**Kick-off: powered hip exoskeleton for adolescents**

A regional health authority is tendering for its children's rehabilitation clinics. Therapists need a powered hip exoskeleton that helps teenagers with weak hips to walk, stand up and lift light things, in the clinic and between buildings. We plan for 300 a year.

**The wearer**
- Waist 750 to 1,000 mm round, hips 280 to 320 mm broad, thighs 420 to 550 mm round.
- The therapist changes the width between the hip joints by at least 50 mm in all, without tools.
- The whole device, battery included, weighs 5 kg at most, and the wearer carries all of it.
- Wearers sit in school chairs and pass between desks. It may be 530 mm wide at its widest setting, and stand 75 mm off the lower back.

**The help it gives**
- Each hip: 10 Nm held, 30 Nm in short peaks, up to 330 degrees a second.
- At the thigh: 3 kg held, 100 N at the peak.
- Driven range of at least 25 degrees back and 105 forward. The leg must also be free to move 25 degrees outward.
- Without power, the leg must swing freely.
- One control on the device must cut all drive power without relying on software.

**Use and upkeep**
- Two and a half hours of ordinary walking on a charge. A carer swaps the battery by hand.
- Sweat every day, light rain now and then.
- The tender scores repair in hospital workshops: a technician with hand tools must reach the gears of one hip without taking its motor apart.

**Cost**
- The aim is 4,000 euros to build, tooling spread over three years. Processes and suppliers are open.

---

**Where 60 Nm goes on a slim body**

Both hips at peak push 60 Nm back into the trunk, and that decides the layout. A waist belt alone could resist it only over its own height, about 60 mm at the side wings. That means 60 / 0.06 = 1,000 N into a teenager's pelvis, so it is out. If a stiff back frame runs up to the shoulders, 300 mm above the belt, the force falls to 60 / 0.30 = 200 N. I take the rigid spine.

The spine is an 8 mm plate. Bending stresses it most just above the hub, where it is 90 mm wide and a 3.5 mm deep pocket takes 42.5 mm of that. The section modulus there is about 600 mm³, so 60,000 / 600 = 100 MPa. Holes and channel corners multiply this. I estimate 250 MPa locally in a hard lift, still to be tested. That leaves 6061 almost no margin, so the plate is milled from 7075.

The yoke to the shoulders could be carbon laminate, but 300 a year and the cost aim favour 4 mm 7075 sheet, laser-cut and tapped. With 100 N on each tip, an arm 21 mm wide and 60 mm from the load sees 6,000 / 56 = 107 MPa.

**Round the pelvis, and adjustable**

From the spine, an arm must reach each hip and slide for width. A round tube would need a key to carry the drive's torque. A flat 25 x 12 x 2 mm tube carries it by its form: in the sliding part 30 Nm gives 30,000 / (2 x 228 x 2) = 33 MPa in shear. The tube is bent once, through 82 degrees, in a plane that slopes 32 degrees. That one bend also sets the hip axis about 7 degrees toed and 4 cambered. Because the tube is symmetrical, the same 6061 arm serves left and right, which helps the cost.

Each arm slides 30 mm in a milled block on thin acetal liners. A cam lever locks it through a steel shoe and a rubber pad. A pin in a groove ends the travel outward, a dowel in the spine plate inward.

**Fitting the drive beside the hip**

A high-ratio reducer would allow a tiny motor, but the unpowered leg would have to drag it. I want a low ratio and a flat, strong motor: a frameless outer-rotor kit, 74 mm across with a 10 mm stack, giving 0.09 Nm/A. One planetary stage of 4.67 would ask it for over 6 Nm. Two stages give 21.8. At 90 percent, 10 Nm takes 5.7 A and 30 Nm takes 17 A.

At 330 degrees a second the motor turns at 1,200 rpm and generates about 11.3 V. Three cells in series give 10.8 V, which is too little. Four give 14.4 V.

Gears beside the motor would add about 14 mm a side and use half of my margin in width. Instead, the ring gear's 46 mm barrel nests in the stator's 50 mm bore, with only a thin stator ring between. Both stages share that ring, so one broach cuts it. In the last stage each mesh carries 30,000 / 12.6 / 6 = 400 N. On 8 mm of module 0.6 that is about 260 MPa at the root, hence hardened 16MnCr5 planets and suns and a hardened 42CrMo4 ring.

The thigh is pushed about 80 mm inboard of the output bearing, so 100 N tilts it with 8 Nm. A 40 x 51 x 5 crossed-roller bearing is to take that in 5 mm of length. With the push itself it sees 2 x 8,000 / 45.5 + 100 = 450 N, still to be compared with the maker's static rating. The last stage's planet pins run on into the output disc and dowel it, at about 800 N each. Six M3 screws hold it on.

A lug on the housing ends the swing. It meets rubber 3 degrees past the driven range and metal at 5.

**Free where it isn't driven**

Below the disc, a 6 mm pin lets the leg move 30 degrees out and 15 in. A second pin lets the thigh plate tilt 15 degrees each way. Squeezed, greased O-rings at both pins keep the parts from flopping when the device is off the body.

The strut is 8 mm 6061 plate, laser-cut and rolled round to the front of the thigh. The push acts 0.30 m below the hip, so 30 Nm gives 100 N and 10 Nm gives 33 N, a little over 3 kg. At the lower clamping hole, 209 mm above the load, the strut sees 20,900 / 473 = 44 MPa in bending. The 8 Nm from the inboard push adds 8,000 / 310 = 26 MPa in torsion.

**Skins, cloth and wires**

Covers have compound shapes that milling would make dear, so they are moulded in PC-ABS with 2 mm walls, most of them in simple tools. Brackets are cut from stock. Soft pads are die-cut and straps cut from webbing, with no moulds. Bearings, motor kits, encoders, buckles, cells and the protection module are bought.

One 4 mm cable a side runs inside the arm, with a loop in the hub for the width setting. No wire crosses the hip joint. A read head in the housing reads a code ring in the disc, so the hip knows its angle at power-up. A latching button on the spine opens the main switch's gate circuit, without software.

The battery slides onto two steel guide pins before its blades meet, and two moulded latches hold it.

**Building and opening it**

The motor is built on its stator ring as one unit. Output bearing, carrier, planets and ring gear go into the housing, then the motor follows, held by five screws from the inner face. The arm is screwed into the housing in epoxy. Lid, driver board, gasket and cover close the outside, and then the disc goes on. The hips bolt to the spine, followed by struts with their cuffs, hub cover and harness.

For service, the technician takes off hip pad, disc, cover, board and lid, then the five screws. The motor lifts out whole and the gears lie open.

**Check against the brief**

- Waist: met. About 660 mm inside as drawn, and two tails of some 240 mm let it out past 1,000.
- Hip breadth: met at the joints. 293 mm clear between the disc edges at the narrowest, 353 at the widest. The hip pads' upper edges are only about 255 mm apart at the narrowest, but the pads sit 50 mm behind the joints; their fit is to be tested.
- Width setting: met, 60 mm by hand.
- Thighs: met in length, about 410 to 600 mm. Large thighs press on a plate curved for slim ones, so comfort is to be tested.
- Mass: met, 4.1 kg.
- Width: met, 474 mm at the widest setting. Off the back: met, 65 mm including the belt cushion.
- Torque and speed: the 30 Nm peak and the speed are each met by calculation at 14.4 V. Holding 10 Nm isn't shown: the heat at 5.7 A must be worked out from the winding's resistance, then tested. Below 11.3 V the speed is out of reach, so the battery's cut-off must be set above that, and the speed on a nearly empty battery tested. Peak torque and speed don't come together: 30 Nm at 330 degrees a second is 173 W a hip, and the battery gives about 216 W for both. I have to ask the authority whether it needs both at once; if so, the battery and the 7.5 A supply to each hip must grow, and the 120 W motor must be checked for it.
- Thigh force: met at the peak, 100 N. The 33 N held covers 3 kg only if the motor can hold its 10 Nm.
- Range: met, 30 back, 120 forward and 30 outward. A leg swings fully inward only if the other is 10 degrees out.
- Free swing: no brake and a low ratio; the drag is to be tested.
- Power cut: met by circuit.
- Running time: 50 Wh at an estimated 16 W is three hours, to be tested. Battery swap by hand: met.
- Rain and sweat: to be tested. The spine's top seam and the hip covers have gaskets, but the other back seams don't. I rely on drainage and varnished boards there.
- Workshop access: met.
- Cost: not costed, so the 4,000 euros are open. Parts, assembly and tooling over 900 devices must be priced before release. The common arm, sheet yoke, stock metal and die-cut cloth serve it.

Two compromises remain. The struts have one length, so the cuff sits at one height on every wearer. Torque is judged from motor current, with no force sensor.

design.py (build123d, millimetres) builds the pieces and their assembly, and ends with product, the parts list, where each made piece names the folder of its shop programs. Its other words: bodies: what moves as one, the first standing still; joins: how the copies of a body hold; joints: a tree, each at 0 in the pose drawn; stops: copies that meet at the end of a range; couples: gears, screws, belts and cables; cables: drawn only; order: each copy with the way it comes from, and how far; show: about six seconds of the product at work; stands: false if it is held, hung or bolted down; mounted: what a wall, door or bench holds; yearly: how many are made in a year; spec: the ratings, loads, sizes and flows of such a product; drives: what moves each axis; tools: tool points with their payload. Part 1 of 4:

FILE: design.py
import functools
import math

from build123d import *


# ---------------------------------------------------------------- Common
WALL, DRAFT = 2, 1  # moulded covers
CLEARANCE = {2: 2.4, 3: 3.4, 4: 4.5, 5: 5.5}  # ISO 273 medium
SINK = {3: 6.72, 4: 8.96, 5: 11.2}  # ISO 10642 heads
PITCH = {2: 0.4, 3: 0.5, 4: 0.7, 5: 0.8}
PRESS, SLIP = 0.02, 0.03  # reamed under and over a dowel pin
BOARD_T = 1.6


def pair(*points):
    """Each point, and its twin on the other side of x = 0."""
    return [(side * p[0], *p[1:]) for p in points for side in (1, -1)]


def all_round(*points):
    """A closed outline from its right half."""
    return [*points, *((-x, y) for x, y in reversed(points) if x)]


def polar(radius, *angles):
    return [(radius * math.cos(math.radians(a)), radius * math.sin(math.radians(a))) for a in angles]


# ---------------------------------------------------------------- Back
# X to the right, Y up from the arms' line, Z rearward from the spine plate's rear face.
BACK_AT = (0, -102, 455)
PLATE_T, POCKET_DEPTH, BOARD_RELIEF = 8, 3.5, 0.8  # thickness and pockets
CHANNELS = [(-3, 12), (3, 12), (3, 30), (18, 30), (18, 18), (24, 18), (24, 88), (18, 88), (18, 37), (-18.5, 37), (-18.5, 30), (-3, 30)]
SPINE_SIDE = [(41.5, 81), (35.5, 110), (30.5, 145), (37, 186), (46, 210), (55, 232)]
SPINE_NOTCH = [(33, 232), (22, 222)]
SPINE_REAR = [(70, 36.4), (145, 33.5), (186, 30), (240, 17)]  # (Y, Z)
SPINE_DRAFT, SPINE_CREASE_Z, SPINE_LEAN = 3, 21, 15  # the sides lean in behind a crease
SHIELD = [(86, 2, 35.6), (104, 10, 39.4), (145, 14, 39), (183, 20, 37.5), (212, 23.5, 34.5), (226, 24.5, 28)]  # Y, half width, ridge
STRIP_Y, STRIP_W = (106, 184), 4
SPINE_ARROW = [(-7.5, 206), (0, 193), (7.5, 206)]
SIDE_STRIP, SIDE_STRIP_W = [(22.5, 157), (30.3, 192), (43, 225)], 3
STOP_AT, STOP_LEAN, STOP_D, STOP_BEZEL = (35.6, 183, 14), -17, 12, 16
SPINE_FOOT_SCREWS, SPINE_TOP_SCREWS = pair((28, 91)), pair((27, 212))
MAIN_BOARD_SIZE, MAIN_BOARD_Y = (39, 94), 143
MAIN_BOARD_HOLES = pair((15, -42), (15, 42))

YOKE_T = 4
YOKE_FOOT = [(28, 193), (50, 229)]
YOKE_SIDE = [(50, 229), (58.5, 254), (69, 283), (83, 310)]
YOKE_NECK = [(72, 317), (56, 290), (40, 265), (21, 253), (0, 250.5)]
YOKE_SCREWS = pair((13, 200), (13, 214))
YOKE_GASKET = (0.1, 2.4)  # from the spine cover's top edge to each of its own

HUB_ROWS = [(21, 25.8, (21.5, 34), (7, 46)), (48, 33.3, (32.5, 31), (18, 38.5)), (60, 33.3, (32.5, 28), (18, 35.4))]  # X, top, brow, face
HUB_OUTLINE = [(33, -39), (55, -18), (55, 33)]
HUB_FACE_Z = 46
EYE_FACET = ((20, -21, HUB_FACE_Z), (0.39, -0.38, 0.84))
HUB_FACETS = [((55, 0, 0), (1, 0, 0.02)), ((55, 0, 33), (1, 0, 1)), ((0, -39, 0), (0, -1, 0.02)),
              ((33, -39, 0), (21, -22, 0.6)), ((0, -21, HUB_FACE_Z), (0, -2, 3)), EYE_FACET]  # a point and the normal
EYE, EYE_DEPTH = [(22.5, -21.5), (29.5, -31), (46, -17), (41, -13)], 1
HUB_ARROW = [(-7.5, 4), (0, -8), (7.5, 4)]
KEY, KEY_PROUD = [(-4, 10), (4, 10), (7, 19), (-7, 19)], 1.3
KEY_FOOT_Z, KEY_RIM, KEY_WEB, KEY_PLUNGER, KEY_Y = 34.8, 0.9, 1.1, 3, 14  # the web is 0.85 across its slope
HUB_LOW_SCREWS, HUB_TOP_SCREWS = pair((20, -29)), pair((37.5, 17))
HUB_TOP_SEAT = (6, 3)  # counterbore in the spine plate: diameter, depth
POWER_BOARD_SIZE, POWER_BOARD_Y, POWER_BOARD_Z = (60, 39), -2.5, 31
POWER_BOARD_HOLES = pair((26, 13), (21.5, -14))
BRAKE_RESISTOR, BRAKE_SCREW, BRAKE_HOLE_X = (21, 16, 5), (-5, -28), 6  # TO-247

BATTERY_SIDE = [(22, 27), (42, 35), (42, 80.5)]
BATTERY_Z = (0.2, 21.5, 43)  # front, seam, rear
BATTERY_TAPER, BATTERY_BROW = 9, ((0, 80.5, 38), (0, 5, 6.5))
GRIP_Y, GRIP_PITCH, GRIP_COUNT = 57, 5, 5
LATCH_Y, LATCH_W, LATCH_ROOT, LATCH_SLIT = 58, 16, 18, 1.2
LATCH_X, BARB, CATCH_Z, LATCH_WALL = (39.7, 41.6), 1, -2.6, 1.4
GUIDE_PINS, GUIDE_PIN, GUIDE_PLAY = pair((36.7, 41.5)), (4, 18), 0.2
CELL_D, CELL_L = 18.4, 65  # IEC 18650
CELLS = [(y, z) for z in (12.2, 30.8) for y in (47.2, 65.8)]  # (Y, Z)
CELL_PITCH = CELLS[1][0] - CELLS[0][0]
CRADLE_X, RIB_T, TAB_T, TAB_W = 20, 1.2, 0.3, 8
SOCKET_Y, SOCKET_SIZE, PLUG_EAR, PLUG_EAR_T, BLADES = 33.5, (22, 6, 10), 14.5, 1.5, (-7.5, -2.5, 2.5, 7.5)
BLADE, BLADE_SLOT = (1, 4, 7), (1.6, 4.8)
BELT_SCREWS, LUMBAR_TOP_SCREWS = pair((47, 4), (47, 29)), pair((33, 73))

# ---------------------------------------------------------------- Waist arms
# X along the tube, Y across its 25 mm, Z out of the bend.
ARM_W, ARM_T, ARM_WALL, ARM_CORNER = 25, 12, 2, 2.8
ARM_Z, ARM_SLOPE = 19, 32
ARM_START, ARM_BEND_X, ARM_R, ARM_BEND, ARM_TAIL = 14, 110.5, 50, 82, 66
WIDTH_TRAVEL, ARM_PLAY = 30, 0.1
LINER_T, LINER_LEG, LINER_TAB = 0.5, 3.4, (5, 1.5)  # tab: width, height beyond its bend
SLIDE = (ARM_W + 2 * (ARM_PLAY + LINER_T), ARM_T + 2 * (ARM_PLAY + LINER_T), ARM_CORNER + LINER_T)
PLUG_T, CABLE_Y, NUT_PLATE, NUT_PIN = 2, -6.5, (30, 8, 4), (2, 6)
ARM_END_PIN, ARM_STOP_X, ARM_STOP_PINS = (3, 14), ARM_START + 5, pair((ARM_START - 2, -10))
ARM_GROOVE_END, DRIFT_HOLE = ARM_STOP_X + WIDTH_TRAVEL + ARM_END_PIN[0] / 2, 5.4
SHANK_X, COLLAR_X, BLOCK_END_X = 33, 55.5, 78
SHANK = [(-19, 0), (22, 0), (22, 30), (7, 30), (4, 32.2), (-10.5, 32.2), (-19, 22)]  # (Y, Z) of the back
COLLAR = [(-21, -10), (20, -10), (30, 3), (24, 16), (-8, 18.5), (-21, 8)]  # (Y, Z)
BLOCK_SCREWS, BLOCK_THREAD = [(45, -14), (47.5, 17)], 11.5
LEVER_X, LEVER_W, LEVER_PIVOT_Z, LEVER_PIN = 65.75, 9.6, 13.3, 4
LEVER_SLOT_Z, LEVER_SLOT_END, LEVER_OPEN = 8.3, 6.4, 101.5
CAM_R, CAM_THROW = 4.2, 0.5
LEVER = [(0, 10), (0, 17.5), (-9, 19.6), (-24.6, 11), (-24.6, -4), (-21.4, -4), (-21.4, 8.4), (-6, 8.4)]  # (Y, Z)
LOCK_WINDOW, LOCK_SHOE, LOCK_PAD = (9.7, 11.7), (9.3, 11.3, 1.5), (8, 10, 1.5)  # the pad has room to bulge

# ---------------------------------------------------------------- Hip housing
# X along the arm's end, Z outward on the hip axis from the housing's inner face.
HIP_AHEAD, TUBE_Y, TUBE_Z = 116, 25, 9.5
HIP_R, SEAM_Z, GASKET_GAP, GASKET_T = 43, 16, 0.65, 1
NECK_TOP, NECK_LOW, NECK_BLEND, NECK_WAY = (-99.5, 43), (-76.5, 6), 215, 160
MOTOR_BORE, FLOOR_Z, RIM_H = 75.4, 3.2, 1.6
BOSSES = [(71.6, -9), (56, -12)]  # diameter and end
COVER_SCREW_R, HIP_SCREW_SEAT = 40.2, (4.2, 2.1)
COVER_SCREWS = [*polar(COVER_SCREW_R, *(NECK_WAY + a for a in (105, 180, 255))), (-57, 4), (-60, COVER_SCREW_R)]
TUBE_SCREWS_X, POST_X, POST_D, POST_L = (-56, -67), -78, 14, 16
SOCKET_GAP, ARM_SEAL, ARM_SEAL_SQUEEZE = 0.25, (1.4, 0.8, 3.5), (0.2, 0.15)  # seal: side wall, top and bottom wall, depth
COVER_TOP_Z, COVER_TIP_Z, COVER_EDGE = 25, 20, 1.5
COVER_SHOULDER = [(42.6, 24), (40.2, 27.6), (36.3, 30)]  # three points (radius, z) of its round
COVER_DOME = [(41.6, 23), (35.5, 27.9)]
RING_R, RING_SEAT_Z, CAP_R, CAP_Z = 35.5, 29, 28.5, (30.2, 37)
# The next sizes have X toward the neck
DRIVER_R, DRIVER_Z, DRIVER_NOTCH, DRIVER_HOLE = 35, 26, (20, 16), 2.3
DRIVER_HOLES, SOCKET_PEGS = polar(22, 65, 180, -65), [(1.35, 8.15), (1.35, 12.85)]
TIE_HOLES, TIE_HOLE, TIE_H = [(22.5, 11), (22.5, -11)], 3, 5
LEAD_WAY_X, LEAD_WAY_W, LEAD_WAY_Z = (30, 51), 29, 1
LID_R, LID_PLAY, LID_WALL, LID_Z, LID_BEVEL, LID_HOLE, LID_POST = 39.35, 0.05, 1.3, 22.9, 4.1, 15, 5
LID_SCREWS, LID_EAR, LID_THREAD = polar(42.5, 33, -33), (5.4, 1.5), 4.5  # ear: diameter, thickness
GUARD_W, GUARD_Z = 27, 4.2
READ_HEAD, READ_HEAD_AT, READ_HEAD_HOLE = (7, 8, 2.4), (38.4, -14), 5  # its place: radius, angle
HIP_PAD, HIP_PAD_T = [(8, 23), (22, -3), (26, -28)], 3  # (half width, down from the post)
HIP_PAD_BENDS = [(-9, 0, -16, 5.5), (9, 0, 24, 5.5)]  # each bend: place, slant, angle, middle radius
FLEXION, STOP_MARGIN = (-30, 120), 5
STOP_R, STOP_Z, STOP_SPAN, STOP_PLAY = 35, -13, 24, 0.5  # the housing's lug
STOP_SLOT, STOP_PAD, STOP_PROUD = (3.4, 12), (2.8, 3), 2  # slot: width, degrees; pad: width, thickness; degrees

# ---------------------------------------------------------------- Drive
# X down toward the thigh. Two planetary stages share one ring gear.
MODULE, SUN_TEETH, PLANET_TEETH, RING_TEETH, BACKLASH = 0.6, 18, 24, 66, 0.06
STAGE = 1 + RING_TEETH / SUN_TEETH
ORBIT = MODULE * (SUN_TEETH + PLANET_TEETH) / 2
PLANET_ANGLES = (0, 120, 240)
PLANET_PINS, PLANET_PIN, PLANET_BORE = polar(ORBIT, *PLANET_ANGLES), 5, 8
NEEDLE_RACE = PLANET_BORE + 0.02  # ground for a K5x8x8 cage that runs on an m6 pin
SLOW_Z, SLOW_W, CARRIER_Z, CARRIER_T, FAST_Z, FAST_W = -2, 8, 6.3, 3, 9.6, 5
CARRIER_D, SUN_BORE, SLOW_PIN_Z = 34, 4.1, -12
CROSS_ROLLER, CROSS_ROLLER_Z = (40, 51, 5), -9  # CRBT405
ROTOR_BEARING, ROTOR_BEARING_Z, BEARING_FLANGE = (8, 16, 4), 15.2, (18, 1)  # F688
PILOT_BEARING, PILOT_BEARING_Z = (4, 9, 4), -6.3  # 684
SEAL, SEAL_SEAT, SEAL_SHOULDER = (44, 2), 47.5, 45.5  # O-ring: bore, cord
SEAL_COLLAR_Z = BOSSES[1][1] - 0.4
FLANGE_D, FLANGE_Z = 66, (-4, -0.5, 3.5)
CLAMP_GAP, BEARING_PRESS = 0.15, 0.01  # under the ring gear's flange, which bears on the output bearing; that bearing in its seat
FLANGE_SCREWS, FLANGE_DOWELS, FLANGE_HEAD = polar(29.5, *range(36, 360, 72)), polar(29.5, 72, -72), (6, -6.5)  # counterbore, floor
LEAD_NOTCH, LEAD_NOTCH_R = 12, 27
STATOR, STATOR_Z, WINDING = (50, 67, 10), 6, 2
ROTOR_D, YOKE_BORE, ROTOR_GAP, ROTOR_TOP_Z = 74, 71, 0.5, 18
BELL_Z, SHAFT_TOP_Z, SHAFT_FLATS, ENCODER_MAGNET = 19.5, 22.2, 5.5, (5, 2)
FLAT_LEAD_IN, BELL_PLAY, BELL_RELIEF = 0.3, 0.06, (5.6, 2.2)  # relief along each flat: between centres, width
CODE_RING = (73, 79.9, 1.5)
BELL_HOLES, BELL_HOLE = polar(20, *range(0, 360, 60)), 12
OUTPUT_PILOT, OUTPUT_PILOT_Z = 16, -11
OUTPUT_SCREWS = polar(13, *range(30, 360, 60))

# Half sections (radius, z) of the turned pieces.
OUTPUT_CARRIER = [(0, -10.9), (7.69, -10.9), (7.99, -10.6), (7.99, -8.9), (19.7, -8.9), (20, -8.6), (20, -4), (21.2, -4), (21.2, -2.3),
                  (4.8, -2.3), (4.495, -2.6), (4.495, -6.3), (3.5, -6.3), (3.5, -7.3), (0, -7.3)]
RING_BLANK = [(21.7, -3.7), (23.5, -3.7), (23.5, -4), (32.68, -4), (32.98, -3.7), (32.98, -0.5), (22.98, -0.5), (22.98, 14.3), (22.68, 14.6),
              (19, 14.6), (19, -2.1), (21.7, -2.1)]
STATOR_RING = [(23.3, -0.5), (32.9, -0.5), (32.9, 3.5), (26, 3.5), (26, 6), (24.98, 6), (24.98, 16.5), (24.58, 16.9), (11, 16.9), (11, 19.1),
               (7.995, 19.1), (7.995, 16.2), (9.1, 16.2), (9.1, 14.9), (23, 14.9), (23, -0.2)]
ROTOR_BELL = [(34.2, 16.3), (35.18, 16.3), (35.48, 16.6), (35.48, 18), (37, 18), (37, 18.5), (34.5, 21), (6, 21), (6, 24.2),
              (2.55, 24.2), (2.55, 19.5), (33.6, 19.5), (34.2, 18.9)]
SUN_R = MODULE * (SUN_TEETH + 2) / 2
ROTOR_SHAFT = [(0, -6.3), (1.7, -6.3), (2, -6), (2, 9.6), (SUN_R, 9.6), (SUN_R, 14.6), (4.6, 14.6), (4.6, 15.2), (4, 15.2), (4, 21.9), (3.7, 22.2), (0, 22.2)]
LIGHT_RING = [(26.4, 29), (35.25, 29), (35.25, 31.3), (34.55, 32), (28.75, 32), (28.75, 30.2), (26.4, 30.2)]
LED_R, LIGHT_GROOVE = 31.5, (3.6, 31.2)  # the groove over the LEDs, in which their light spreads: width, roof

# ---------------------------------------------------------------- Leg
DISC_R, DISC_Z, DISC_FACE_R, LUG_Z = 41, (-16, -0.5), 33.2, -11.5
DISC_HOLLOW = [(72.6, -9.4), (59.2, -13.5)]  # diameter and floor
DISC_RECESS, DISC_HEAD_Z = (33, 0.6), -13
HINGE_X, HINGE_Z, HINGE_PIN, BUSH = 53, -6, 6, (8, 8)  # bush: seat, length
FORK_W, FORK_GAP, FORK_END, FORK_ROOT, FORK_BEVEL, FORK_LEAD_IN = 29, 20, 60, (30, 26), 2, 1
KNUCKLE_W, KNUCKLE_R, KNUCKLE_FLAT, ABDUCTION = 16.8, 6.3, 5, (-15, 30)
DRAG_CORD, DRAG_GAP, END_PLAY = 2, 1.6, 0.1  # an O-ring on each side of a free hinge, and the gap that squeezes it
SLEEVE_X, SLEEVE_W, SLEEVE_Z, SLEEVE_EDGE, STRUT_Z, KNOBS_X = (10, 44), 24, (-6.3, 5), 1.5, -2.5, (19, 39)
SLEEVE_RECESS, SLEEVE_RECESS_Z = (7, 6.5, 0.6), -1.4
KNOB_HOLE = 5
KNOB = [(0, -15.5), (1.5, -15.5), (2, -15), (2, -11.3), (1.55, -11.3), (1.55, -9.8), (2.18, -9.8), (2.48, -9.5), (2.48, 0), (4.5, 0), (4.5, 10.5), (3.5, 11.5), (0, 11.5)]
KNOB_SOCKET = (3, 4)  # across flats, depth
CLAMP_PAD = (18, 9, 4)
STRUT_T, STRUT_W, STRUT_TOP, STRUT_DROP, STRUT_R, STRUT_SWEEP, STRUT_TAIL = 8, (19, 25), 12.2, 76, 158, 50, 90
STRUT_BENDS = [(47, -4.8, -48, 68), (105.5, -4.8, -49, 68)]
PIVOT_SIZE, PIVOT_OFF, PIVOT_PIN, PIVOT_PLAY, PIVOT_SCREW_X, TILT = (20, 14), 5.5, 4, 0.1, 6.5, 15
PIVOT_SPIGOT, LUG_R, LUG_LEAD_IN = 6, 5, 0.8
CUFF_R, THIGH_PLATE_T, THIGH_PLATE_H, THIGH_PLATE_SPAN, LUG_T = 72, 2.5, 84, 56, 4
CUFF_H, FRONT_PAD_T, FRONT_PAD_SPAN, BAND_T, BAND_SPAN = 98, 6, 72, 4, (176, 350)
PANEL_H, PANEL_SPAN, OVAL, OVAL_T = (88, 78), (215, 325), (92, 82), 3  # the panel's height: at the oval, at its ends
WEBBING_T, CUFF_STRAP_W = 1.5, 38
FOLD_R, BAR_D = 1.5 * WEBBING_T, 2 * WEBBING_T  # the middle of webbing that turns back on itself, and a buckle's bar inside it
OUTER_STRAP, BUCKLE_SPAN = (-22, 15), (10, 47)  # degrees round the cuff, 90 at the front: the strap's start, the bar
OUTER_TAIL = (31, 47)  # angle and radius
INNER_STRAP, ADJUSTER_SPAN = (133, 162, 106, 148, 106), (155, 168, 188)  # the start, the bar, each fold of the tail, its end
BINDING_W, BINDING_T = 4, 0.4
RIVET_ANGLE, RIVET_Y = 49, 10  # from the front

# ---------------------------------------------------------------- Belt and harness
LUMBAR_T, LUMBAR = 2, [(98, -1), (98, 65), (72, 82), (56, 104), (42, 116)]
BELT_T, BELT_W, BELT_Y, BELT_R, BELT_FLAT, BELT_SWEEP = 2, 38, 17, 68, 65, 74
BELT_WING, BELT_WING_Y = (-16, 43), 6  # its foot and top, and where it reaches furthest
BELT_STRIP, BELT_CUSHION = (110, 36, 3), (128, 38, 4)
SIDE_PAD_T, SIDE_PAD_FROM, SIDE_PAD_SWEEP = 5, 31, 94
SIDE_PAD = [(0, -20), (40, -76), (56, -42), (78, -14), (106, 4), (106, 55), (52, 60), (0, 53)]
FRONT_STRAP_W, FRONT_STRAP_Y, FRONT_STRAP_FROM, FRONT_STRAP_FLAT = 25, 22, 110, 47
FRONT_TAIL_SWEEP, FRONT_TAIL_FLAT, KEEPER = 30, 28, (14, 1)  # the folded tail, and the width and thickness of its keeper
TAB_ANGLE, TAB_Y, STRAP_TAB_T = 50, 44, 5
STRAP_TAB = [(0, -19), (42, -10), (78, 1), (78, 21), (42, 27), (0, 19)]
STRAP_TAB_BENDS = [(19, 0, 22, 20), (50, 0, -22, 110)]
HARNESS_T, HARNESS_MARGIN, SHOULDER_AT, SHOULDER_LEAN, SHOULDER_W, SHOULDER_L = 6, 2.5, (77, 314), 28, 22, 144
SHOULDER_BENDS = [(41.6, -5, 43, 100), (107.6, -17.5, 57, 36)]
HARNESS_SCREWS_X, HARNESS_BUSH = (-8, -21), (5, 5.5, 11, 0.8)  # bush: diameter, length, flange, its thickness
SHOULDER_PAD_X = (-31, 124)
STRAP_W, STRAP_L, STRAP_LAP, STRAP_TIP_X = 15, 358, 10, 2  # the tail lies on the shoulder as far as the yoke's tip
STRAP_BENDS = [(56.7, -17.5, 81, 55), (151.5, 36.5, 35, 110), (237, -45, 22.5, 110), (279.5, -25, 9, 70), (320, 54, -60, 20)]
CUSHION_T, KEY_WAY = 6, 8  # holes through which the covers' screws come out


# ================================================================ Frames
def beyond(bends):
    """Where the flat that lies past these bends comes to be."""
    place = Location()
    for at, slant, angle, radius in bends:
        line, half, up = Location((at, 0, 0), (0, 0, slant)), radius * math.radians(abs(angle)) / 2, math.copysign(radius, angle)
        place = place * line * Pos(-half, 0, up) * Rot(0, -angle, 0) * Pos(-half, 0, -up) * line.inverse()
    return place


def hoop(radius, angle, height=0):
    """On an upright drum: X along it, Y up, Z outward."""
    return Rot(0, 0, angle) * Plane((radius, 0, height), (0, 1, 0), (1, 0, 0)).location


def round_drum(radius, sweep, start=0):
    """One bend that lays a flat on a drum, from x = start on."""
    return [(start + radius * math.radians(sweep) / 2, 0, -sweep, radius)]


def lining(bends, inward):
    """The same bends, for a layer that lies so much further in, and is shorter for it."""
    found, lost = [], Vector()
    for at, slant, angle, radius in bends:
        across = Vector(1, 0).rotate(Axis.Z, slant)
        half = across * inward * math.radians(angle) / 2
        found.append((at - (lost + half).dot(across) / across.X, slant, angle, radius - inward))
        lost += 2 * half
    return found


def counted_from(bends, start):
    """The same bends, for a flat whose origin lies at that point."""
    return [(at - start.X - start.Y * math.tan(math.radians(slant)), slant, angle, radius) for at, slant, angle, radius in bends]


def laid(*legs):
    """The length and bends of a strap. Each leg is a straight length, or an angle and a radius."""
    length, bends = 0, []
    for leg in legs:
        run = leg[1] * math.radians(abs(leg[0])) if isinstance(leg, tuple) else leg
        bends += [(length + run / 2, 0, *leg)] if isinstance(leg, tuple) else []
        length += run
    return length, bends


def other(place, over=False):
    """The left-hand place of a piece that is its own twin about its XZ plane, or, turned over, about its XY plane."""
    plane, across = Plane(place), lambda v: Vector(-v.X, v.Y, v.Z)
    return Plane(across(plane.origin), across(plane.x_dir), across(plane.z_dir) * (-1 if over else 1)).location


FLIP = Rot(180, 0, 0)
BACK = Plane(BACK_AT, (1, 0, 0), (0, -1, 0)).location
TUBE_IN_BACK = Pos(0, 0, ARM_Z) * Rot(-ARM_SLOPE, 0, 0)
TUBE = BACK * TUBE_IN_BACK
HIP_IN_TUBE = Pos(ARM_BEND_X, 0, -ARM_R) * Rot(0, ARM_BEND, 0) * Pos(HIP_AHEAD, -TUBE_Y, ARM_R - TUBE_Z)
HIP = TUBE * HIP_IN_TUBE
LUG = math.degrees(math.atan2(-Plane(HIP).y_dir.Z, -Plane(HIP).x_dir.Z))
CAMBER = math.degrees(math.asin(Plane(HIP).z_dir.Z))
DRIVE = HIP * Rot(0, 0, LUG)
DRIVER = HIP * Rot(0, 0, NECK_WAY)
HINGE = DRIVE * Pos(HINGE_X, 0, HINGE_Z) * Rot(0, CAMBER, 0)
STRUT = HINGE * Rot(0, 0, 90) * Pos(0, 0, STRUT_Z)
STRUT_KNEE = Pos(STRUT_R, -STRUT_DROP) * Rot(0, 0, STRUT_SWEEP) * Pos(-STRUT_R, 0)
STRUT_END = Plane(STRUT * beyond(STRUT_BENDS) * STRUT_KNEE * Pos(0, -STRUT_TAIL))
LEVEL = Vector(0, 0, 1).cross(STRUT_END.z_dir).normalized()
PIVOT = Plane(STRUT_END.origin, LEVEL.cross(STRUT_END.z_dir), STRUT_END.z_dir).location * Pos(0, 0, -STRUT_T / 2 - PIVOT_OFF)
THIGH = PIVOT * Pos(0, 0, -PIVOT_OFF - CUFF_R)
CUFF = THIGH * Plane((0, 0, 0), (0, -1, 0), (-1, 0, 0)).location
WAIST = Pos(BELT_FLAT, BACK_AT[1] + PLATE_T + LUMBAR_T + BELT_T + BELT_R, BACK_AT[2])
SHOULDER_IN_FLAT = Pos(*SHOULDER_AT) * Rot(0, 0, 90 - SHOULDER_LEAN) * FLIP
HARNESS_SCREWS = pair(*(tuple((SHOULDER_IN_FLAT * Pos(x, 0)).position)[:2] for x in HARNESS_SCREWS_X))
SHOULDER_PAD_AT = BACK * Pos(0, 0, -HARNESS_T - CUSHION_T / 2) * SHOULDER_IN_FLAT
SHOULDER_END = BACK * Pos(0, 0, -HARNESS_T / 2) * SHOULDER_IN_FLAT * beyond(SHOULDER_BENDS) * Pos(SHOULDER_L, 0)
STRAP_RISE = (HARNESS_T + WEBBING_T) / 2
OVER_SHOULDER = BACK * Pos(0, 0, STRAP_RISE - HARNESS_T / 2) * SHOULDER_IN_FLAT
STRAP_GRIP = ((OVER_SHOULDER * beyond(lining(SHOULDER_BENDS, -STRAP_RISE))).inverse() * SHOULDER_END * Pos(-STRAP_LAP, 0, -STRAP_RISE)).position
STRAP_AT = OVER_SHOULDER * Pos(STRAP_TIP_X, STRAP_GRIP.Y)
SIDE_PAD_AT = WAIST * hoop(BELT_R - SIDE_PAD_T / 2, SIDE_PAD_FROM - 90)
STRAP_TAB_AT = WAIST * hoop(BELT_R + STRAP_TAB_T / 2 - 0.4, TAB_ANGLE - 90, TAB_Y) * Rot(0, 0, 90)
STOP_BUTTON = Pos(*STOP_AT) * Rot(0, 0, STOP_LEAN) * Rot(0, 90 - SPINE_DRAFT, 0)
STOP_MIDDLE = 180 + sum(FLEXION) / 2  # of the lug, in the drive's frame
STOP_SHOULDER = 180 - (FLEXION[1] - FLEXION[0]) / 2 - STOP_MARGIN - STOP_SPAN / 2  # of the disc's shoulders, either way
READ_HEAD_PLACE = Rot(0, 0, NECK_WAY + READ_HEAD_AT[1]) * Pos(READ_HEAD_AT[0], 0, LEAD_WAY_Z)


def in_housing(points, turn=LUG):
    """Points of the drive, or with turn = NECK_WAY of the driver board, in the housing's frame."""
    return [tuple(Vector(p).rotate(Axis.Z, turn))[:2] for p in points]


# ================================================================ Sketches and bodies that pieces share
def outline(points, radius=0.0, plane=Plane.XY):
    """A polygon, with its corners rounded."""
    face = Face(Wire.make_polygon(points))
    face = face if face.normal_at().Z > 0 else Face(Wire.make_polygon(points[::-1]))
    return plane * (face.fillet_2d(radius, face.vertices()) if radius else face)


def half_section(points):
    return outline(points, plane=Plane.XZ)


def grown(face, by):
    """The face, larger all round."""
    return Face(face.outer_wire().offset_2d(by, Kind.INTERSECTION)) if by else face


def prism(face, low, high):
    return Solid.extrude(Pos(0, 0, low) * face, (0, 0, high - low))


def rod(diameter, low, high, draft=0.0):
    """A round body on the z axis; with draft it widens upward."""
    start = Plane.XY.offset(low)
    if draft:
        return Solid.make_cone(diameter / 2, diameter / 2 + (high - low) * math.tan(math.radians(draft)), high - low, start)
    return Solid.make_cylinder(diameter / 2, high - low, start)


def slab(x, y, z):
    """A box between two values on each axis."""
    return Solid.make_box(x[1] - x[0], y[1] - y[0], z[1] - z[0], Plane((x[0], y[0], z[0])))


def sector(radii, heights, start, end):
    """A piece of a ring about the z axis, between two angles."""
    (inner, outer), (low, high) = radii, heights
    return Rot(0, 0, start) * Solid.revolve(half_section([(inner, low), (outer, low), (outer, high), (inner, high)]), end - start, Axis.Z)


def faceted(body, facets, inset=0.0):
    """The body, cut back to each facet and to its twin on the left."""
    for point, normal in facets:
        for side in (1, -1) if normal[0] else (1,):
            plane = Plane((side * point[0], *point[1:]), z_dir=(side * normal[0], *normal[1:]))
            body = body.split(plane.offset(-inset), Keep.BOTTOM)
    return body


def insert_seat(size, foot):
    return rod(size + 1.05, foot - 1, foot + 4.8, -0.6)


def insert_boss(at, foot, size=3):
    """A cored boss that stands from foot up into a cover, for a heat-set insert."""
    seat = insert_seat(size, foot).fuse(rod(size + 0.6, foot + 4.8, foot + 50, -0.5))
    return Pos(*at) * rod(2 * size + 1, foot, foot + 50, 0.6).cut(seat)


def screw_boss(at, foot):
    """The same, for a 2.2 mm thread-forming screw."""
    return Pos(*at) * rod(4.6, foot, foot + 20, 0.6).cut(rod(1.7, foot - 1, foot + 5.6))


def gear_face(teeth, tip=1.0, root=1.25, thinner=BACKLASH):
    """Involute teeth of 20 degrees, one of them on the X axis."""
    pitch = MODULE * teeth / 2
    base, outer, inner = pitch * math.cos(math.radians(20)), pitch + tip * MODULE, pitch - root * MODULE
    involute = lambda r: math.tan(a := math.acos(min(base / r, 1))) - a
    half = lambda r: math.degrees((math.pi * MODULE / 2 - thinner) / 2 / pitch + involute(pitch) - involute(r))
    start, step, edges = max(base, inner), 360 / teeth, []
    for k in range(teeth):
        at = lambda r, side: Vector(polar(r, k * step + side * half(r))[0])
        for side in (-1, 1):
            edges.append(Edge.make_three_point_arc(at(start, side), at((start + outer) / 2, side), at(outer, side)))
            if inner < start:
                edges.append(Edge.make_line(at(inner, side), at(start, side)))
        edges.append(Edge.make_three_point_arc(at(outer, -1), at(outer, 0), at(outer, 1)))
        edges.append(Edge.make_three_point_arc(at(inner, 1), *polar(inner, (k + 0.5) * step, (k + 1) * step - half(inner))))
    return Face(Wire(edges))


def curved(face, thickness, radius, up):
    """A flat that lies about x = 0, rolled up or down."""
    inner = radius - thickness / 2

    def seen(edge):
        points = [edge.position_at(k / 16) for k in range(17)]
        points = [Vector(inner * math.sin(p.X / radius), p.Y, -up) for p in points]
        upright = edge.geom_type == GeomType.LINE and min(abs(edge.tangent_at(0).X), abs(edge.tangent_at(0).Y)) < 1e-7
        return Edge.make_line(points[0], points[-1]) if upright else Edge.make_spline(points)

    wires = [Wire([seen(edge) for edge in wire.edges()]) for wire in (face.outer_wire(), *face.inner_wires())]
    axis = Axis((0, 0, up * radius), (0, 1, 0))
    drum = Face.revolve(Edge.make_line((0, -600, up * thickness / 2), (0, 600, up * thickness / 2)).rotate(axis, -80), 160, axis)
    return Solid.thicken(Face(wires[0], wires[1:]).project_to_shape(drum, (0, 0, up))[0], thickness, (0, 0, -up))


def folded(flat, thickness, bends):
    """A sheet about the flat as its middle, bent in turn along x."""
    strip = lambda start, end: Face.make_rect(end - start, 1000).moved(Pos((start + end) / 2, 0))
    within = lambda shape, window: [f for f in (shape & window or Compound([])).faces() if f.area > 0.01]
    parts, rest = [], Sketch(flat.faces())
    for k, (at, slant, angle, radius) in enumerate(bends):
        line, length = Location((at, 0, 0), (0, 0, slant)), radius * math.radians(abs(angle))
        place, up, count = beyond(bends[:k]), math.copysign(1, angle), math.ceil(abs(angle) / 100)
        parts += [place * prism(f, -thickness / 2, thickness / 2) for f in within(rest, line * strip(-1000, -length / 2))]
        for i in range(count):
            middle = length * ((i + 0.5) / count - 0.5)
            turned = line * Pos(-length / 2, 0, up * radius) * Rot(0, -angle * (i + 0.5) / count, 0) * Pos(0, 0, -up * radius)
            for f in within(rest, line * strip(middle - length / count / 2, middle + length / count / 2)):
                parts.append(place * turned * curved((line * Pos(middle, 0)).inverse() * f, thickness, radius, up))
        rest = Sketch(within(rest, line * strip(length / 2, 1000)))
    parts += [beyond(bends) * prism(f, -thickness / 2, thickness / 2) for f in rest.faces()]
    return parts[0].fuse(*parts[1:], tol=1e-3) if parts[1:] else parts[0]


def sheet_piece(flat, thickness, bends=()):
    with BuildPart() as piece:
        add(folded(flat, thickness, bends))
    return piece.part


def turned_piece(section):
    with BuildPart() as piece:
        revolve(half_section(section), Axis.Z)
    return piece.part


def moulded_piece(skin, hollow):
    with BuildPart() as piece:
        add(skin)
        add(hollow, mode=Mode.SUBTRACT)
    return piece.part


def mirrored(part):
    with BuildPart() as piece:
        add(part)
        mirror(about=Plane.XZ, mode=Mode.REPLACE)
    return piece.part


# ================================================================ Back
def spine_outline(side=0.0, ends=0.0):
    """The waisted outline, drawn in by so much at the sides and at the ends."""
    low, top = SPINE_SIDE[0][1], SPINE_SIDE[-1][1]
    inward = [(1, -0.2), (1, 0), (1, 0), (1.05, 0), (1.1, 0), (1.1, 0.4)]  # for the side's lean, and for that of its ends
    edge = [(x - side * a - ends * abs(b), y + ends * ((y == low) - (y == top))) for (x, y), (a, b) in zip(SPINE_SIDE, inward)]
    notch = [(x + 0.4 * ends, y - ends) for x, y in SPINE_NOTCH]
    with BuildSketch() as sketch:
        with BuildLine():
            Spline(*edge)
            Polyline(edge[-1], *all_round(*notch), (-edge[-1][0], edge[-1][1]))
            Spline(*[(-x, y) for x, y in reversed(edge)])
            Line((-edge[0][0], edge[0][1]), edge[0])
        make_face()
    return sketch.face()


def make_spine_plate():
    hub_top, battery_top = HUB_OUTLINE[-1][1], SPINE_SIDE[0][1]
    with BuildPart() as piece:
        with BuildSketch():
            add(spine_outline())
            add(outline(all_round(*HUB_OUTLINE, (45, hub_top + 4), (45, battery_top - 4), SPINE_SIDE[0])))
        extrude(amount=-PLATE_T)
        # The battery plug's seat, the cable channels, and a relief under the main board
        with BuildSketch() as relief:
            with Locations((0, MAIN_BOARD_Y)):
                Rectangle(MAIN_BOARD_SIZE[0] + 2, MAIN_BOARD_SIZE[1] + 2)
            with Locations([(x + math.copysign(5, x), y + MAIN_BOARD_Y + math.copysign(5, y)) for x, y in MAIN_BOARD_HOLES]):
                RectangleRounded(19, 20, 4, mode=Mode.SUBTRACT)
        for face, depth in ((relief.face(), BOARD_RELIEF), (outline(CHANNELS), POCKET_DEPTH)):
            extrude(Face(Face(face.outer_wire().offset_2d(-2.6)).outer_wire().offset_2d(2.6)), amount=depth, dir=(0, 0, -1), mode=Mode.SUBTRACT)
        # Slots for the battery's latches, with room behind for their barbs
        for x, width, top in ((LATCH_X[1] - 1.6, 3.6, 0), (LATCH_X[1] - 0.9, 5, CATCH_Z + 0.1)):
            with BuildSketch(Plane.XY.offset(-PLATE_T)):
                with Locations(pair((x, LATCH_Y))):
                    RectangleRounded(width, LATCH_W + 3, 1.6)
            extrude(amount=PLATE_T + top, mode=Mode.SUBTRACT)
        for size, points in PLATE_SUNK.items():
            with Locations([Pos(x, y, -PLATE_T) * FLIP for x, y in points]):
                CounterSinkHole(CLEARANCE[size] / 2, SINK[size] / 2, counter_sink_angle=90)
        with Locations([Pos(x, y, -PLATE_T) * FLIP for x, y in HUB_TOP_SCREWS]):
            CounterBoreHole(CLEARANCE[3] / 2, HUB_TOP_SEAT[0] / 2, HUB_TOP_SEAT[1])
        for size, points in PLATE_TAPPED.items():
            with Locations(points):
                Hole(size / 2)
        with Locations(PLATE_PINS):
            Hole((4 - PRESS) / 2)
    return piece.part


PLATE_SUNK = {5: pair(*BLOCK_SCREWS), 3: HUB_LOW_SCREWS + SPINE_FOOT_SCREWS + SPINE_TOP_SCREWS}
MAIN_BOARD_SCREWS, PLUG_SCREWS = [(x, y + MAIN_BOARD_Y) for x, y in MAIN_BOARD_HOLES], pair((PLUG_EAR, SOCKET_Y))
PLATE_TAPPED = {4: YOKE_SCREWS + LUMBAR_TOP_SCREWS, 3: MAIN_BOARD_SCREWS + BELT_SCREWS + [BRAKE_SCREW], 2: PLUG_SCREWS}
PLATE_PINS = ARM_STOP_PINS + GUIDE_PINS


@functools.cache
def spine_body(inset=0.0):
    """The spine cover's outside, or with inset the room in it: a waisted shell that carries a raised shield."""
    side, ends = math.tan(math.radians(SPINE_DRAFT)), math.tan(math.radians(DRAFT))
    lean = lambda z: max(0, z - SPINE_CREASE_Z) * (math.tan(math.radians(SPINE_LEAN)) - side)
    walls = Solid.make_loft([Pos(0, 0, z) * spine_outline(inset + z * side + lean(z), inset + z * ends).outer_wire() for z in (-inset, SPINE_CREASE_Z, 45)], ruled=True)
    rear = [(y, z - inset) for y, z in SPINE_REAR]
    back = Wire([Edge.make_spline(rear), *Wire.make_polygon([rear[-1], (rear[-1][0], -10), (rear[0][0], -10), rear[0]], close=False).edges()])
    shell = walls & Solid.extrude(Plane.YZ.offset(-70) * Face(back), (140, 0, 0))
    if not inset:
        rim = [e for e in shell.faces().sort_by(Axis.Z)[-1].edges() if abs(e.center().X) > 25 and e.bounding_box().size.Y > 1]
        shell = shell.fillet(1.5, rim)
    ribs = []
    for y, half, ridge in SHIELD[bool(inset):]:
        half, ridge = half - 0.7 * inset, ridge - inset
        ribs.append(Wire.make_polygon([(x, y, z) for x, z in all_round((1.25 * half, ridge - 16), (0.72 * half, ridge - 0.13 * half), (0, ridge))]))
    return shell.fuse(walls & Solid.make_loft(ribs))


def spine_lights(larger=0.0):
    """The centre strip, the arrow and the two curved strips, as seen from behind."""
    with BuildSketch() as sketch:
        with Locations((0, sum(STRIP_Y) / 2)):
            SlotOverall(STRIP_Y[1] - STRIP_Y[0] + 2 * larger, STRIP_W + 2 * larger, rotation=90)
        add(grown(outline(SPINE_ARROW, 1), larger))
        for side in (1, -1):
            SlotArc(Edge.make_three_point_arc(*[(side * x, y) for x, y in SIDE_STRIP]), SIDE_STRIP_W + 2 * larger)
    return sketch.faces()


def yoke_foot(larger):
    return grown(outline(all_round(*YOKE_FOOT, YOKE_SIDE[1])), larger)


def spine_cover_forms():
    bosses = [insert_boss(at, 0) for at in SPINE_FOOT_SCREWS] + [insert_boss(at, YOKE_T) for at in SPINE_TOP_SCREWS]
    yoke_slot = prism(yoke_foot(GASKET_GAP), -1, YOKE_T + GASKET_GAP)
    room = spine_body(WALL).fuse(yoke_slot.fillet(GASKET_T, yoke_slot.edges().group_by(Axis.Z)[-1]))
    return spine_body(), room.cut(*bosses).fuse(*[prism(face, 12, 50) for face in spine_lights()])


def make_spine_cover():
    with BuildPart() as piece:
        add(moulded_piece(*spine_cover_forms()))
        add(STOP_BUTTON * rod(STOP_D, -6, 3), mode=Mode.SUBTRACT)
    return piece.part


def make_spine_lens():
    """Four light guides on one web that lies against the cover's inside."""
    with BuildSketch() as web:
        add(spine_lights(1))
        add(outline(all_round((24, 162), (24, 168), (3, 168), (3, 200))))
    with BuildPart() as piece:
        add(prism(web.face(), 10, 50) & spine_body(WALL + 0.05))
        add([prism(face, 10, 50) & spine_body() for face in spine_lights(-0.1)])
        add(Pos(0, 0, -2) * spine_body(WALL), mode=Mode.SUBTRACT)
    return piece.part


def flat_yoke():
    with BuildSketch() as sketch:
        with BuildLine():
            Polyline((0, YOKE_FOOT[0][1]), *YOKE_FOOT)
            Spline(*YOKE_SIDE)
            Line(YOKE_SIDE[-1], YOKE_NECK[0])
            Spline(*YOKE_NECK, tangents=(Vector(YOKE_NECK[1]) - Vector(YOKE_NECK[0]), (-1, 0)))
            mirror(about=Plane.YZ)
        make_face()
        for size, points in ((4, YOKE_SCREWS), (3, SPINE_TOP_SCREWS)):
            with Locations(points):
                Circle(CLEARANCE[size] / 2, mode=Mode.SUBTRACT)
    return sketch.face()


def make_yoke():
    with BuildPart() as piece:
        extrude(flat_yoke(), amount=YOKE_T, dir=(0, 0, 1))
        with Locations(HARNESS_SCREWS):
            Hole(3 / 2)
    return piece.part


YOKE_GASKET_LEG, YOKE_GASKET_BENDS = laid((-90, 1.5 * GASKET_T), YOKE_T - GASKET_T)


def yoke_gasket_parts():
    """The band that lies on the yoke, the place of its right end, and the leg that starts there."""
    with BuildSketch() as band:
        add(spine_outline(ends=YOKE_GASKET[0]))
        add(spine_outline(ends=YOKE_GASKET[1]), mode=Mode.SUBTRACT)
        add(yoke_foot(-GASKET_T), mode=Mode.INTERSECT)
    end, along = band.edges().sort_by(Axis.X)[-1], Vector(YOKE_SIDE[1]) - Vector(YOKE_SIDE[0])
    return band.face(), Plane(end.center(), (along.Y, -along.X, 0), (0, 0, 1)).location, Pos(YOKE_GASKET_LEG / 2, 0) * Face.make_rect(YOKE_GASKET_LEG, end.length)


def flat_yoke_gasket():
    band, end, leg = yoke_gasket_parts()
    with BuildSketch() as sketch:
        add([band, end * leg])
        mirror(about=Plane.YZ)
    return sketch.face()


def make_yoke_gasket():
    """Shuts the seam that faces the rain: it lies under the spine cover's top rim and folds down the yoke's edges. The cover's bosses stand on the yoke and set its squeeze"""
    band, end, leg = yoke_gasket_parts()
    with BuildPart() as piece:
        add([prism(band, -GASKET_T / 2, GASKET_T / 2), end * folded(leg, GASKET_T, YOKE_GASKET_BENDS)])
        mirror(about=Plane.YZ)
    return piece.part


@functools.cache
def hub_body(inset=0.0):
    """The hub cover's faceted outside, or with inset the room in it."""
    sections = []
    for x, top, brow, face in [(-x, *rest) for x, *rest in reversed(HUB_ROWS)] + HUB_ROWS:
        section = outline([(-60, -8), (top + (top - brow[0]) * 8 / brow[1], -8), brow, face, (-60, face[1])])
        corners = sorted((tuple(v)[:2] for v in grown(section, -inset).vertices()), key=lambda p: math.atan2(p[1] - 10, p[0] + 10))
        sections.append(Wire.make_polygon([(x, y, z) for y, z in corners]))
    body = faceted(Solid.make_loft(sections, ruled=True), HUB_FACETS, inset)
    return faceted(faceted(body, [EYE_FACET], 1.2 * inset), [((0, 0, 0), (0, 0, -1))], -inset)


EYE_PLANE = Plane(EYE_FACET[0], z_dir=EYE_FACET[1])


def hub_cover_forms():
    eye = prism(outline(EYE, 0.8), 20, 50).split(EYE_PLANE.offset(-EYE_DEPTH))
    bosses = [insert_boss(at, 0) for at in HUB_LOW_SCREWS] + [insert_boss(at, SHANK[2][1]) for at in HUB_TOP_SCREWS]
    bosses += [screw_boss((x, y + POWER_BOARD_Y), POWER_BOARD_Z + BOARD_T) for x, y in POWER_BOARD_HOLES]
    gate = grown(outline([(y - math.copysign(0.6, -y) * (z == 0), z - (z == 0)) for y, z in SHANK]), 0.3)
    gate = Solid.extrude(Plane.YZ.offset(47) * gate, (15, 0, 0))
    windows = [prism(outline(HUB_ARROW, 1.5), 40, 50), prism(outline(KEY, 1.5), 30, 50)]
    return hub_body().cut(eye, eye.mirror(Plane.YZ)), hub_body(WALL).cut(*bosses).fuse(gate, gate.mirror(Plane.YZ), *windows)


def make_hub_cover():
    return moulded_piece(*hub_cover_forms())


def flat_hub_inlay():
    floor = EYE_PLANE.offset(-EYE_DEPTH / 2)
    corners = [floor.to_local_coords(floor.intersect(Axis((x, y, 0), (0, 0, 1)))) for x, y in EYE]
    face = grown(outline([(p.X, p.Y) for p in corners]), -0.45)
    return face.fillet_2d(0.7, face.vertices())


def make_hub_inlay():
    return sheet_piece(flat_hub_inlay(), EYE_DEPTH)


def flat_hub_lens():
    return grown(outline(HUB_ARROW, 1.5), -0.1)


def make_hub_lens():
    return sheet_piece(flat_hub_lens(), WALL)


def mode_key_forms():
    """Only the rim is glued. The plunger hangs on a thin web, 0.2 over its switch, and closes it with about 6 N"""
    face = outline(KEY, 1.5)
    skin = prism(grown(face, -0.03), KEY_FOOT_Z, 50) & Pos(0, 0, KEY_PROUD) * hub_body()
    hollow = prism(grown(face, -KEY_RIM), KEY_FOOT_Z, 50) & Pos(0, 0, KEY_PROUD - KEY_WEB) * hub_body()
    return skin, hollow.cut(Pos(0, KEY_Y) * rod(KEY_PLUNGER, KEY_FOOT_Z, 50, DRAFT))


def make_mode_key():
    return moulded_piece(*mode_key_forms())


def battery_body(inset, end):
    """One half of the battery, from the seam to that end, or with inset the room in it."""
    seam, way = BATTERY_Z[1], math.copysign(1, end - BATTERY_Z[1])
    rim = grown(outline(all_round(*BATTERY_SIDE)), -inset).moved(Pos(0, 0, seam))
    body = Solid.extrude_taper(rim if way > 0 else -rim, (0, 0, end - seam - way * inset), DRAFT)
    if way > 0:
        body = faceted(body, [((BATTERY_SIDE[-1][0], 0, seam + 1), (1, 0, math.tan(math.radians(BATTERY_TAPER)))), BATTERY_BROW], inset)
    return body.fuse(prism(rim, -0.5 * way, 0)) if inset and way > 0 else body


def cradle(z):
    """Ribs that seat two cells and close on their ends"""
    way = math.copysign(1, z - BATTERY_Z[1])
    rib = lambda x, y, width, tip: Solid.extrude_taper(Plane((x, y, z + way * tip), (1, 0, 0), (0, 0, way)) * Face.make_rect(RIB_T, width), (0, 0, way * (14 - tip)), -0.6)
    cells = [Plane.YZ.location * Pos(y, z) * rod(CELL_D + 0.1, -40, 40) for y, cell_z in CELLS if cell_z == z]
    ribs = [rib(x, LATCH_Y, 70, 4).cut(*cells) for x in (CRADLE_X, -CRADLE_X)]
    end = CELL_L / 2 + TAB_T + 0.15 + RIB_T / 2
    return ribs + [rib(side * end, y, 8, -2) for side in (1, -1) for y, cell_z in CELLS if cell_z == z]


def latch_slits():
    return [Pos(0, LATCH_Y + side * (LATCH_W + LATCH_SLIT) / 2) * slab((LATCH_X[0] - 2, 45), (-LATCH_SLIT / 2, LATCH_SLIT / 2), (-1, LATCH_ROOT)) for side in (1, -1)]


def latch_well(wall=0.0):
    """The room in which a latch bends, open toward the spine plate; with wall, the box that parts it from the cells"""
    back, reach = CELL_L / 2 + TAB_T + 0.15 + LATCH_WALL - wall, LATCH_W / 2 + LATCH_SLIT + 0.3 + wall
    mouth = outline([(x, LATCH_Y + y) for x, y in ((back, -reach), (LATCH_X[0] + 2 * wall, -reach), (LATCH_X[0] + 2 * wall, reach), (back, reach))])
    return Solid.extrude_taper(mouth, (0, 0, LATCH_ROOT + wall), 0.6)

def battery_case_forms():
    low = LATCH_Y - LATCH_W / 2
    hook = [(LATCH_X[0], 1), (LATCH_X[0] + 0.1, -5.8), (LATCH_X[1] - 0.7, -5.8), (LATCH_X[1] + BARB, CATCH_Z - 0.5), (LATCH_X[1] + BARB, CATCH_Z),
            (LATCH_X[1], CATCH_Z), (LATCH_X[1], 1)]
    hook = Solid.extrude(outline(hook, plane=Plane.XZ.offset(-low)), (0, LATCH_W, 0))
    twins = lambda *bodies: [twin for body in bodies for twin in (body, body.mirror(Plane.YZ))]
    # Blind sockets take the plate's guide pins 3 mm before the blades meet, and then carry the pack
    bore, depth = GUIDE_PIN[0] + GUIDE_PLAY, GUIDE_PIN[1] - PLATE_T + 0.5
    socket = Pos(*GUIDE_PINS[0]) * rod(bore + 0.2, 0, depth, -0.55).fuse(rod(bore + 1.6, 0, 1.4, -35))
    boss = Pos(*GUIDE_PINS[0]) * rod(bore + 2.8, 0, depth + LATCH_WALL, -0.6)
    skin = battery_body(0, BATTERY_Z[0]).fuse(*twins(hook)).cut(*twins(latch_well(), socket, *latch_slits()))
    window = Pos(0, SOCKET_Y) * prism(Face.make_rect(SOCKET_SIZE[0] + 0.1, SOCKET_SIZE[1] + 0.1), -1, 4)
    room = battery_body(WALL, BATTERY_Z[0]).cut(*cradle(CELLS[0][1]), *twins(latch_well(LATCH_WALL), boss))
    return skin, room.fuse(window, battery_lip(0))


def battery_lip(play):
    """The step that locates the two halves"""
    return prism(grown(outline(all_round(*BATTERY_SIDE)), -WALL / 2 - play), BATTERY_Z[1] - 1.2 + play, BATTERY_Z[1] + 0.01)


def make_battery_case():
    return moulded_piece(*battery_case_forms())


def battery_lid_forms():
    side = Pos(BATTERY_SIDE[-1][0], GRIP_Y, BATTERY_Z[1] + 1) * Rot(0, -BATTERY_TAPER, 0)
    groove = Solid.extrude(outline([(0.3, 4), (-0.7, 8), (-0.7, 30), (0.3, 30)], plane=Plane.XZ.offset(-1)), (0, -2, 0))
    grips = [side * Pos(0, GRIP_PITCH * (k - (GRIP_COUNT - 1) / 2)) * groove for k in range(GRIP_COUNT)]
    skin = battery_body(0, BATTERY_Z[2]).fuse(battery_lip(0.15)).cut(*grips, *[g.mirror(Plane.YZ) for g in grips])
    mouth = prism(grown(outline(all_round(*BATTERY_SIDE)), -WALL), BATTERY_Z[1] - 2, BATTERY_Z[1])
    return skin, battery_body(WALL, BATTERY_Z[2]).fuse(mouth).cut(*cradle(CELLS[-1][1]))


def make_battery_lid():
    return moulded_piece(*battery_lid_forms())


def flat_cell_link():
    return outline(all_round((CELL_PITCH / 2 + 3.5, -TAB_W / 2), (CELL_PITCH / 2 + 3.5, TAB_W / 2)), 1.5)


@functools.cache
def make_cell_link():
    return sheet_piece(flat_cell_link(), TAB_T)


def flat_cell_tag():
    return outline([(-3.5, -TAB_W / 2), (8, -TAB_W / 2), (8, TAB_W / 2), (-3.5, TAB_W / 2)], 1.5)


def make_cell_tag():
    return sheet_piece(flat_cell_tag(), TAB_T)


def make_main_board():
    with BuildPart() as piece:
        with BuildSketch():
            RectangleRounded(*MAIN_BOARD_SIZE, 2)
            with Locations(MAIN_BOARD_HOLES):
                Circle(1.6, mode=Mode.SUBTRACT)
        extrude(amount=BOARD_T)
    return piece.part


def make_power_board():
    with BuildPart() as piece:
        with BuildSketch():
            RectangleRounded(*POWER_BOARD_SIZE, 2)
            with Locations(POWER_BOARD_HOLES):
                Circle(1.2, mode=Mode.SUBTRACT)
        extrude(amount=BOARD_T)
    return piece.part


# ================================================================ Waist arms and their locks
ACROSS_TUBE = lambda x: Plane.YZ.offset(x)
NUT_PINS_X = (sum(TUBE_SCREWS_X) / 2, (TUBE_SCREWS_X[1] + POST_X) / 2)
TUBE_HOLES = [(HIP_IN_TUBE * Pos(x, TUBE_Y, TUBE_Z - ARM_T / 2), diameter)
              for diameter, places in ((CLEARANCE[4], (*TUBE_SCREWS_X, POST_X)), (NUT_PIN[0], NUT_PINS_X)) for x in places]


def make_waist_arm():
    with BuildPart() as piece:
        with BuildLine() as path:
            along = lambda angle, x=0: (Pos(ARM_BEND_X, 0, -ARM_R) * Rot(0, angle, 0) * Pos(x, 0, ARM_R)).position
            Line((ARM_START, 0, 0), along(0))
            ThreePointArc(along(0), along(ARM_BEND / 2), along(ARM_BEND))
            Line(along(ARM_BEND), along(ARM_BEND, ARM_TAIL))
        with BuildSketch(ACROSS_TUBE(ARM_START)):
            RectangleRounded(ARM_W, ARM_T, ARM_CORNER)
            RectangleRounded(ARM_W - 2 * ARM_WALL, ARM_T - 2 * ARM_WALL, ARM_CORNER - ARM_WALL, mode=Mode.SUBTRACT)
        sweep(path=path.line)
        add([place * rod(diameter, -1, ARM_WALL + 1) for place, diameter in TUBE_HOLES], mode=Mode.SUBTRACT)
        add(Pos(ARM_STOP_X, 0) * rod(ARM_END_PIN[0], -ARM_T, ARM_T), mode=Mode.SUBTRACT)
    return piece.part


NUT_PLATE_X = (TUBE_SCREWS_X[0] + POST_X) / 2
NUT_PLATE_HOLES = [(x - NUT_PLATE_X, 0) for x in (*TUBE_SCREWS_X, POST_X)]
NUT_PLATE_PINS = [(x - NUT_PLATE_X, 0) for x in NUT_PINS_X]


def flat_nut_plate():
    return outline(all_round((NUT_PLATE[0] / 2, -NUT_PLATE[1] / 2), (NUT_PLATE[0] / 2, NUT_PLATE[1] / 2)), 2)


def make_nut_plate():
    """Two spring pins hold it against the wall in the tube's end, where it takes three screws"""
    with BuildPart() as piece:
        extrude(flat_nut_plate(), amount=NUT_PLATE[2] / 2, both=True)
        with Locations(NUT_PLATE_HOLES):
            Hole(4 / 2)
        with Locations(NUT_PLATE_PINS):
            Hole(NUT_PIN[0] / 2)
    return piece.part


BLOCK_DRILL = BLOCK_THREAD + 2.5


@functools.cache
def make_arm_block_right():
    back = TUBE_IN_BACK.inverse()
    with BuildPart() as piece:
        extrude(back * outline(SHANK, 1, ACROSS_TUBE(SHANK_X)), amount=COLLAR_X - SHANK_X, dir=(1, 0, 0))
        add(ACROSS_TUBE(0).location * Pos(0, LEVER_PIVOT_Z) * rod(DRIFT_HOLE, SHANK_X, COLLAR_X), mode=Mode.SUBTRACT)
        extrude(outline(COLLAR, 7, ACROSS_TUBE(COLLAR_X)), amount=BLOCK_END_X - COLLAR_X, dir=(1, 0, 0))
        with BuildSketch(ACROSS_TUBE(SHANK_X)):
            RectangleRounded(*SLIDE)
        extrude(amount=BLOCK_END_X - SHANK_X, mode=Mode.SUBTRACT)
        # The arm's end pin runs in this groove
        with BuildSketch(ACROSS_TUBE(SHANK_X)):
            with Locations((0, ARM_T / 2)):
                RectangleRounded(7, 7, 2.6)
        extrude(amount=ARM_GROOVE_END - SHANK_X, mode=Mode.SUBTRACT)
        # The lever's slot, and the window for its pad
        with BuildSketch(Plane.XY.offset(LEVER_SLOT_Z)):
            with Locations((LEVER_X, LEVER_SLOT_END - 20)):
                RectangleRounded(LEVER_W + 0.4, 40, 1.6)
            with Locations((LEVER_X, LEVER_SLOT_END - 1.6)):
                SlotCenterToCenter(LEVER_W, 3.2)  # the corners' relief, so that the open lever stops on a flat
        extrude(amount=20, mode=Mode.SUBTRACT)
        with BuildSketch():
            with Locations((LEVER_X, 0)):
                RectangleRounded(*LOCK_WINDOW, 1.6)
        extrude(amount=20, mode=Mode.SUBTRACT)
        add(ACROSS_TUBE(0).location * Pos(0, LEVER_PIVOT_Z) * rod(LEVER_PIN - PRESS, COLLAR_X, BLOCK_END_X), mode=Mode.SUBTRACT)
        add([back * Pos(*at) * rod(5, 0, BLOCK_THREAD).fuse(rod(5 - PITCH[5], 0, BLOCK_DRILL)) for at in BLOCK_SCREWS], mode=Mode.SUBTRACT)
        add(back * Pos(*HUB_TOP_SCREWS[0]) * rod(CLEARANCE[3], 0, 40), mode=Mode.SUBTRACT)
    return piece.part


def make_arm_block_left():
    return mirrored(make_arm_block_right())


LINER_L, LINER_BACK = BLOCK_END_X - SHANK_X, SLIDE[1] - 2 * SLIDE[2]
LINER_BENDS, LINER_TAB_BENDS = (laid(*legs) for legs in ((LINER_BACK / 2, (-90, ARM_CORNER + LINER_T / 2), LINER_LEG), (LINER_L / 2, (90, 1.5 * LINER_T), LINER_TAB[1])))


def flat_arm_liner():
    with BuildSketch() as sketch:
        Rectangle(LINER_L, 2 * LINER_BENDS[0])
        Rectangle(2 * LINER_TAB_BENDS[0], LINER_TAB[0])
    return sketch.face()


def make_arm_liner():
    """An acetal channel round one edge of the tube; a tab at each end hooks over the block. Its sheet is picked from 0.3 to 0.6 to suit each lot of tube"""
    strip = lambda length, width: Pos(length / 2, 0) * Face.make_rect(length, width)
    with BuildPart() as piece:
        add(Rot(0, 0, 90) * folded(strip(LINER_BENDS[0], LINER_L), LINER_T, LINER_BENDS[1]))
        mirror(about=Plane.XZ)
        add(folded(strip(LINER_TAB_BENDS[0], LINER_TAB[0]), LINER_T, LINER_TAB_BENDS[1]))
        mirror(about=Plane.YZ)
    return piece.part


def make_lock_lever():
    """X runs along the tube's height, Y along the pin. Shut, the cam stands just past its centre"""
    with BuildPart() as piece:
        with BuildSketch(Plane.XZ) as sketch:
            add(outline([(y, z - LEVER_PIVOT_Z) for y, z in LEVER]))
            with Locations(polar(CAM_THROW, -82)):
                Circle(CAM_R)
            bends = sketch.vertices().filter_by(lambda v: v.X < -7)
            fillet(bends.filter_by(lambda v: v.Y > -4), 6)
            fillet(sketch.vertices().filter_by(lambda v: v.Y < -15), 1.2)
            Circle((LEVER_PIN + SLIP) / 2, mode=Mode.SUBTRACT)
        extrude(amount=LEVER_W / 2, both=True)
    return piece.part


def flat_lock_shoe():
    """Spreads the cam's push over the pad"""
    return outline(all_round((LOCK_SHOE[0] / 2, -LOCK_SHOE[1] / 2), (LOCK_SHOE[0] / 2, LOCK_SHOE[1] / 2)), 1.6)


def make_lock_shoe():
    return sheet_piece(flat_lock_shoe(), LOCK_SHOE[2])


def flat_lock_pad():
    return outline(all_round((LOCK_PAD[0] / 2, -LOCK_PAD[1] / 2), (LOCK_PAD[0] / 2, LOCK_PAD[1] / 2)), 1.6)
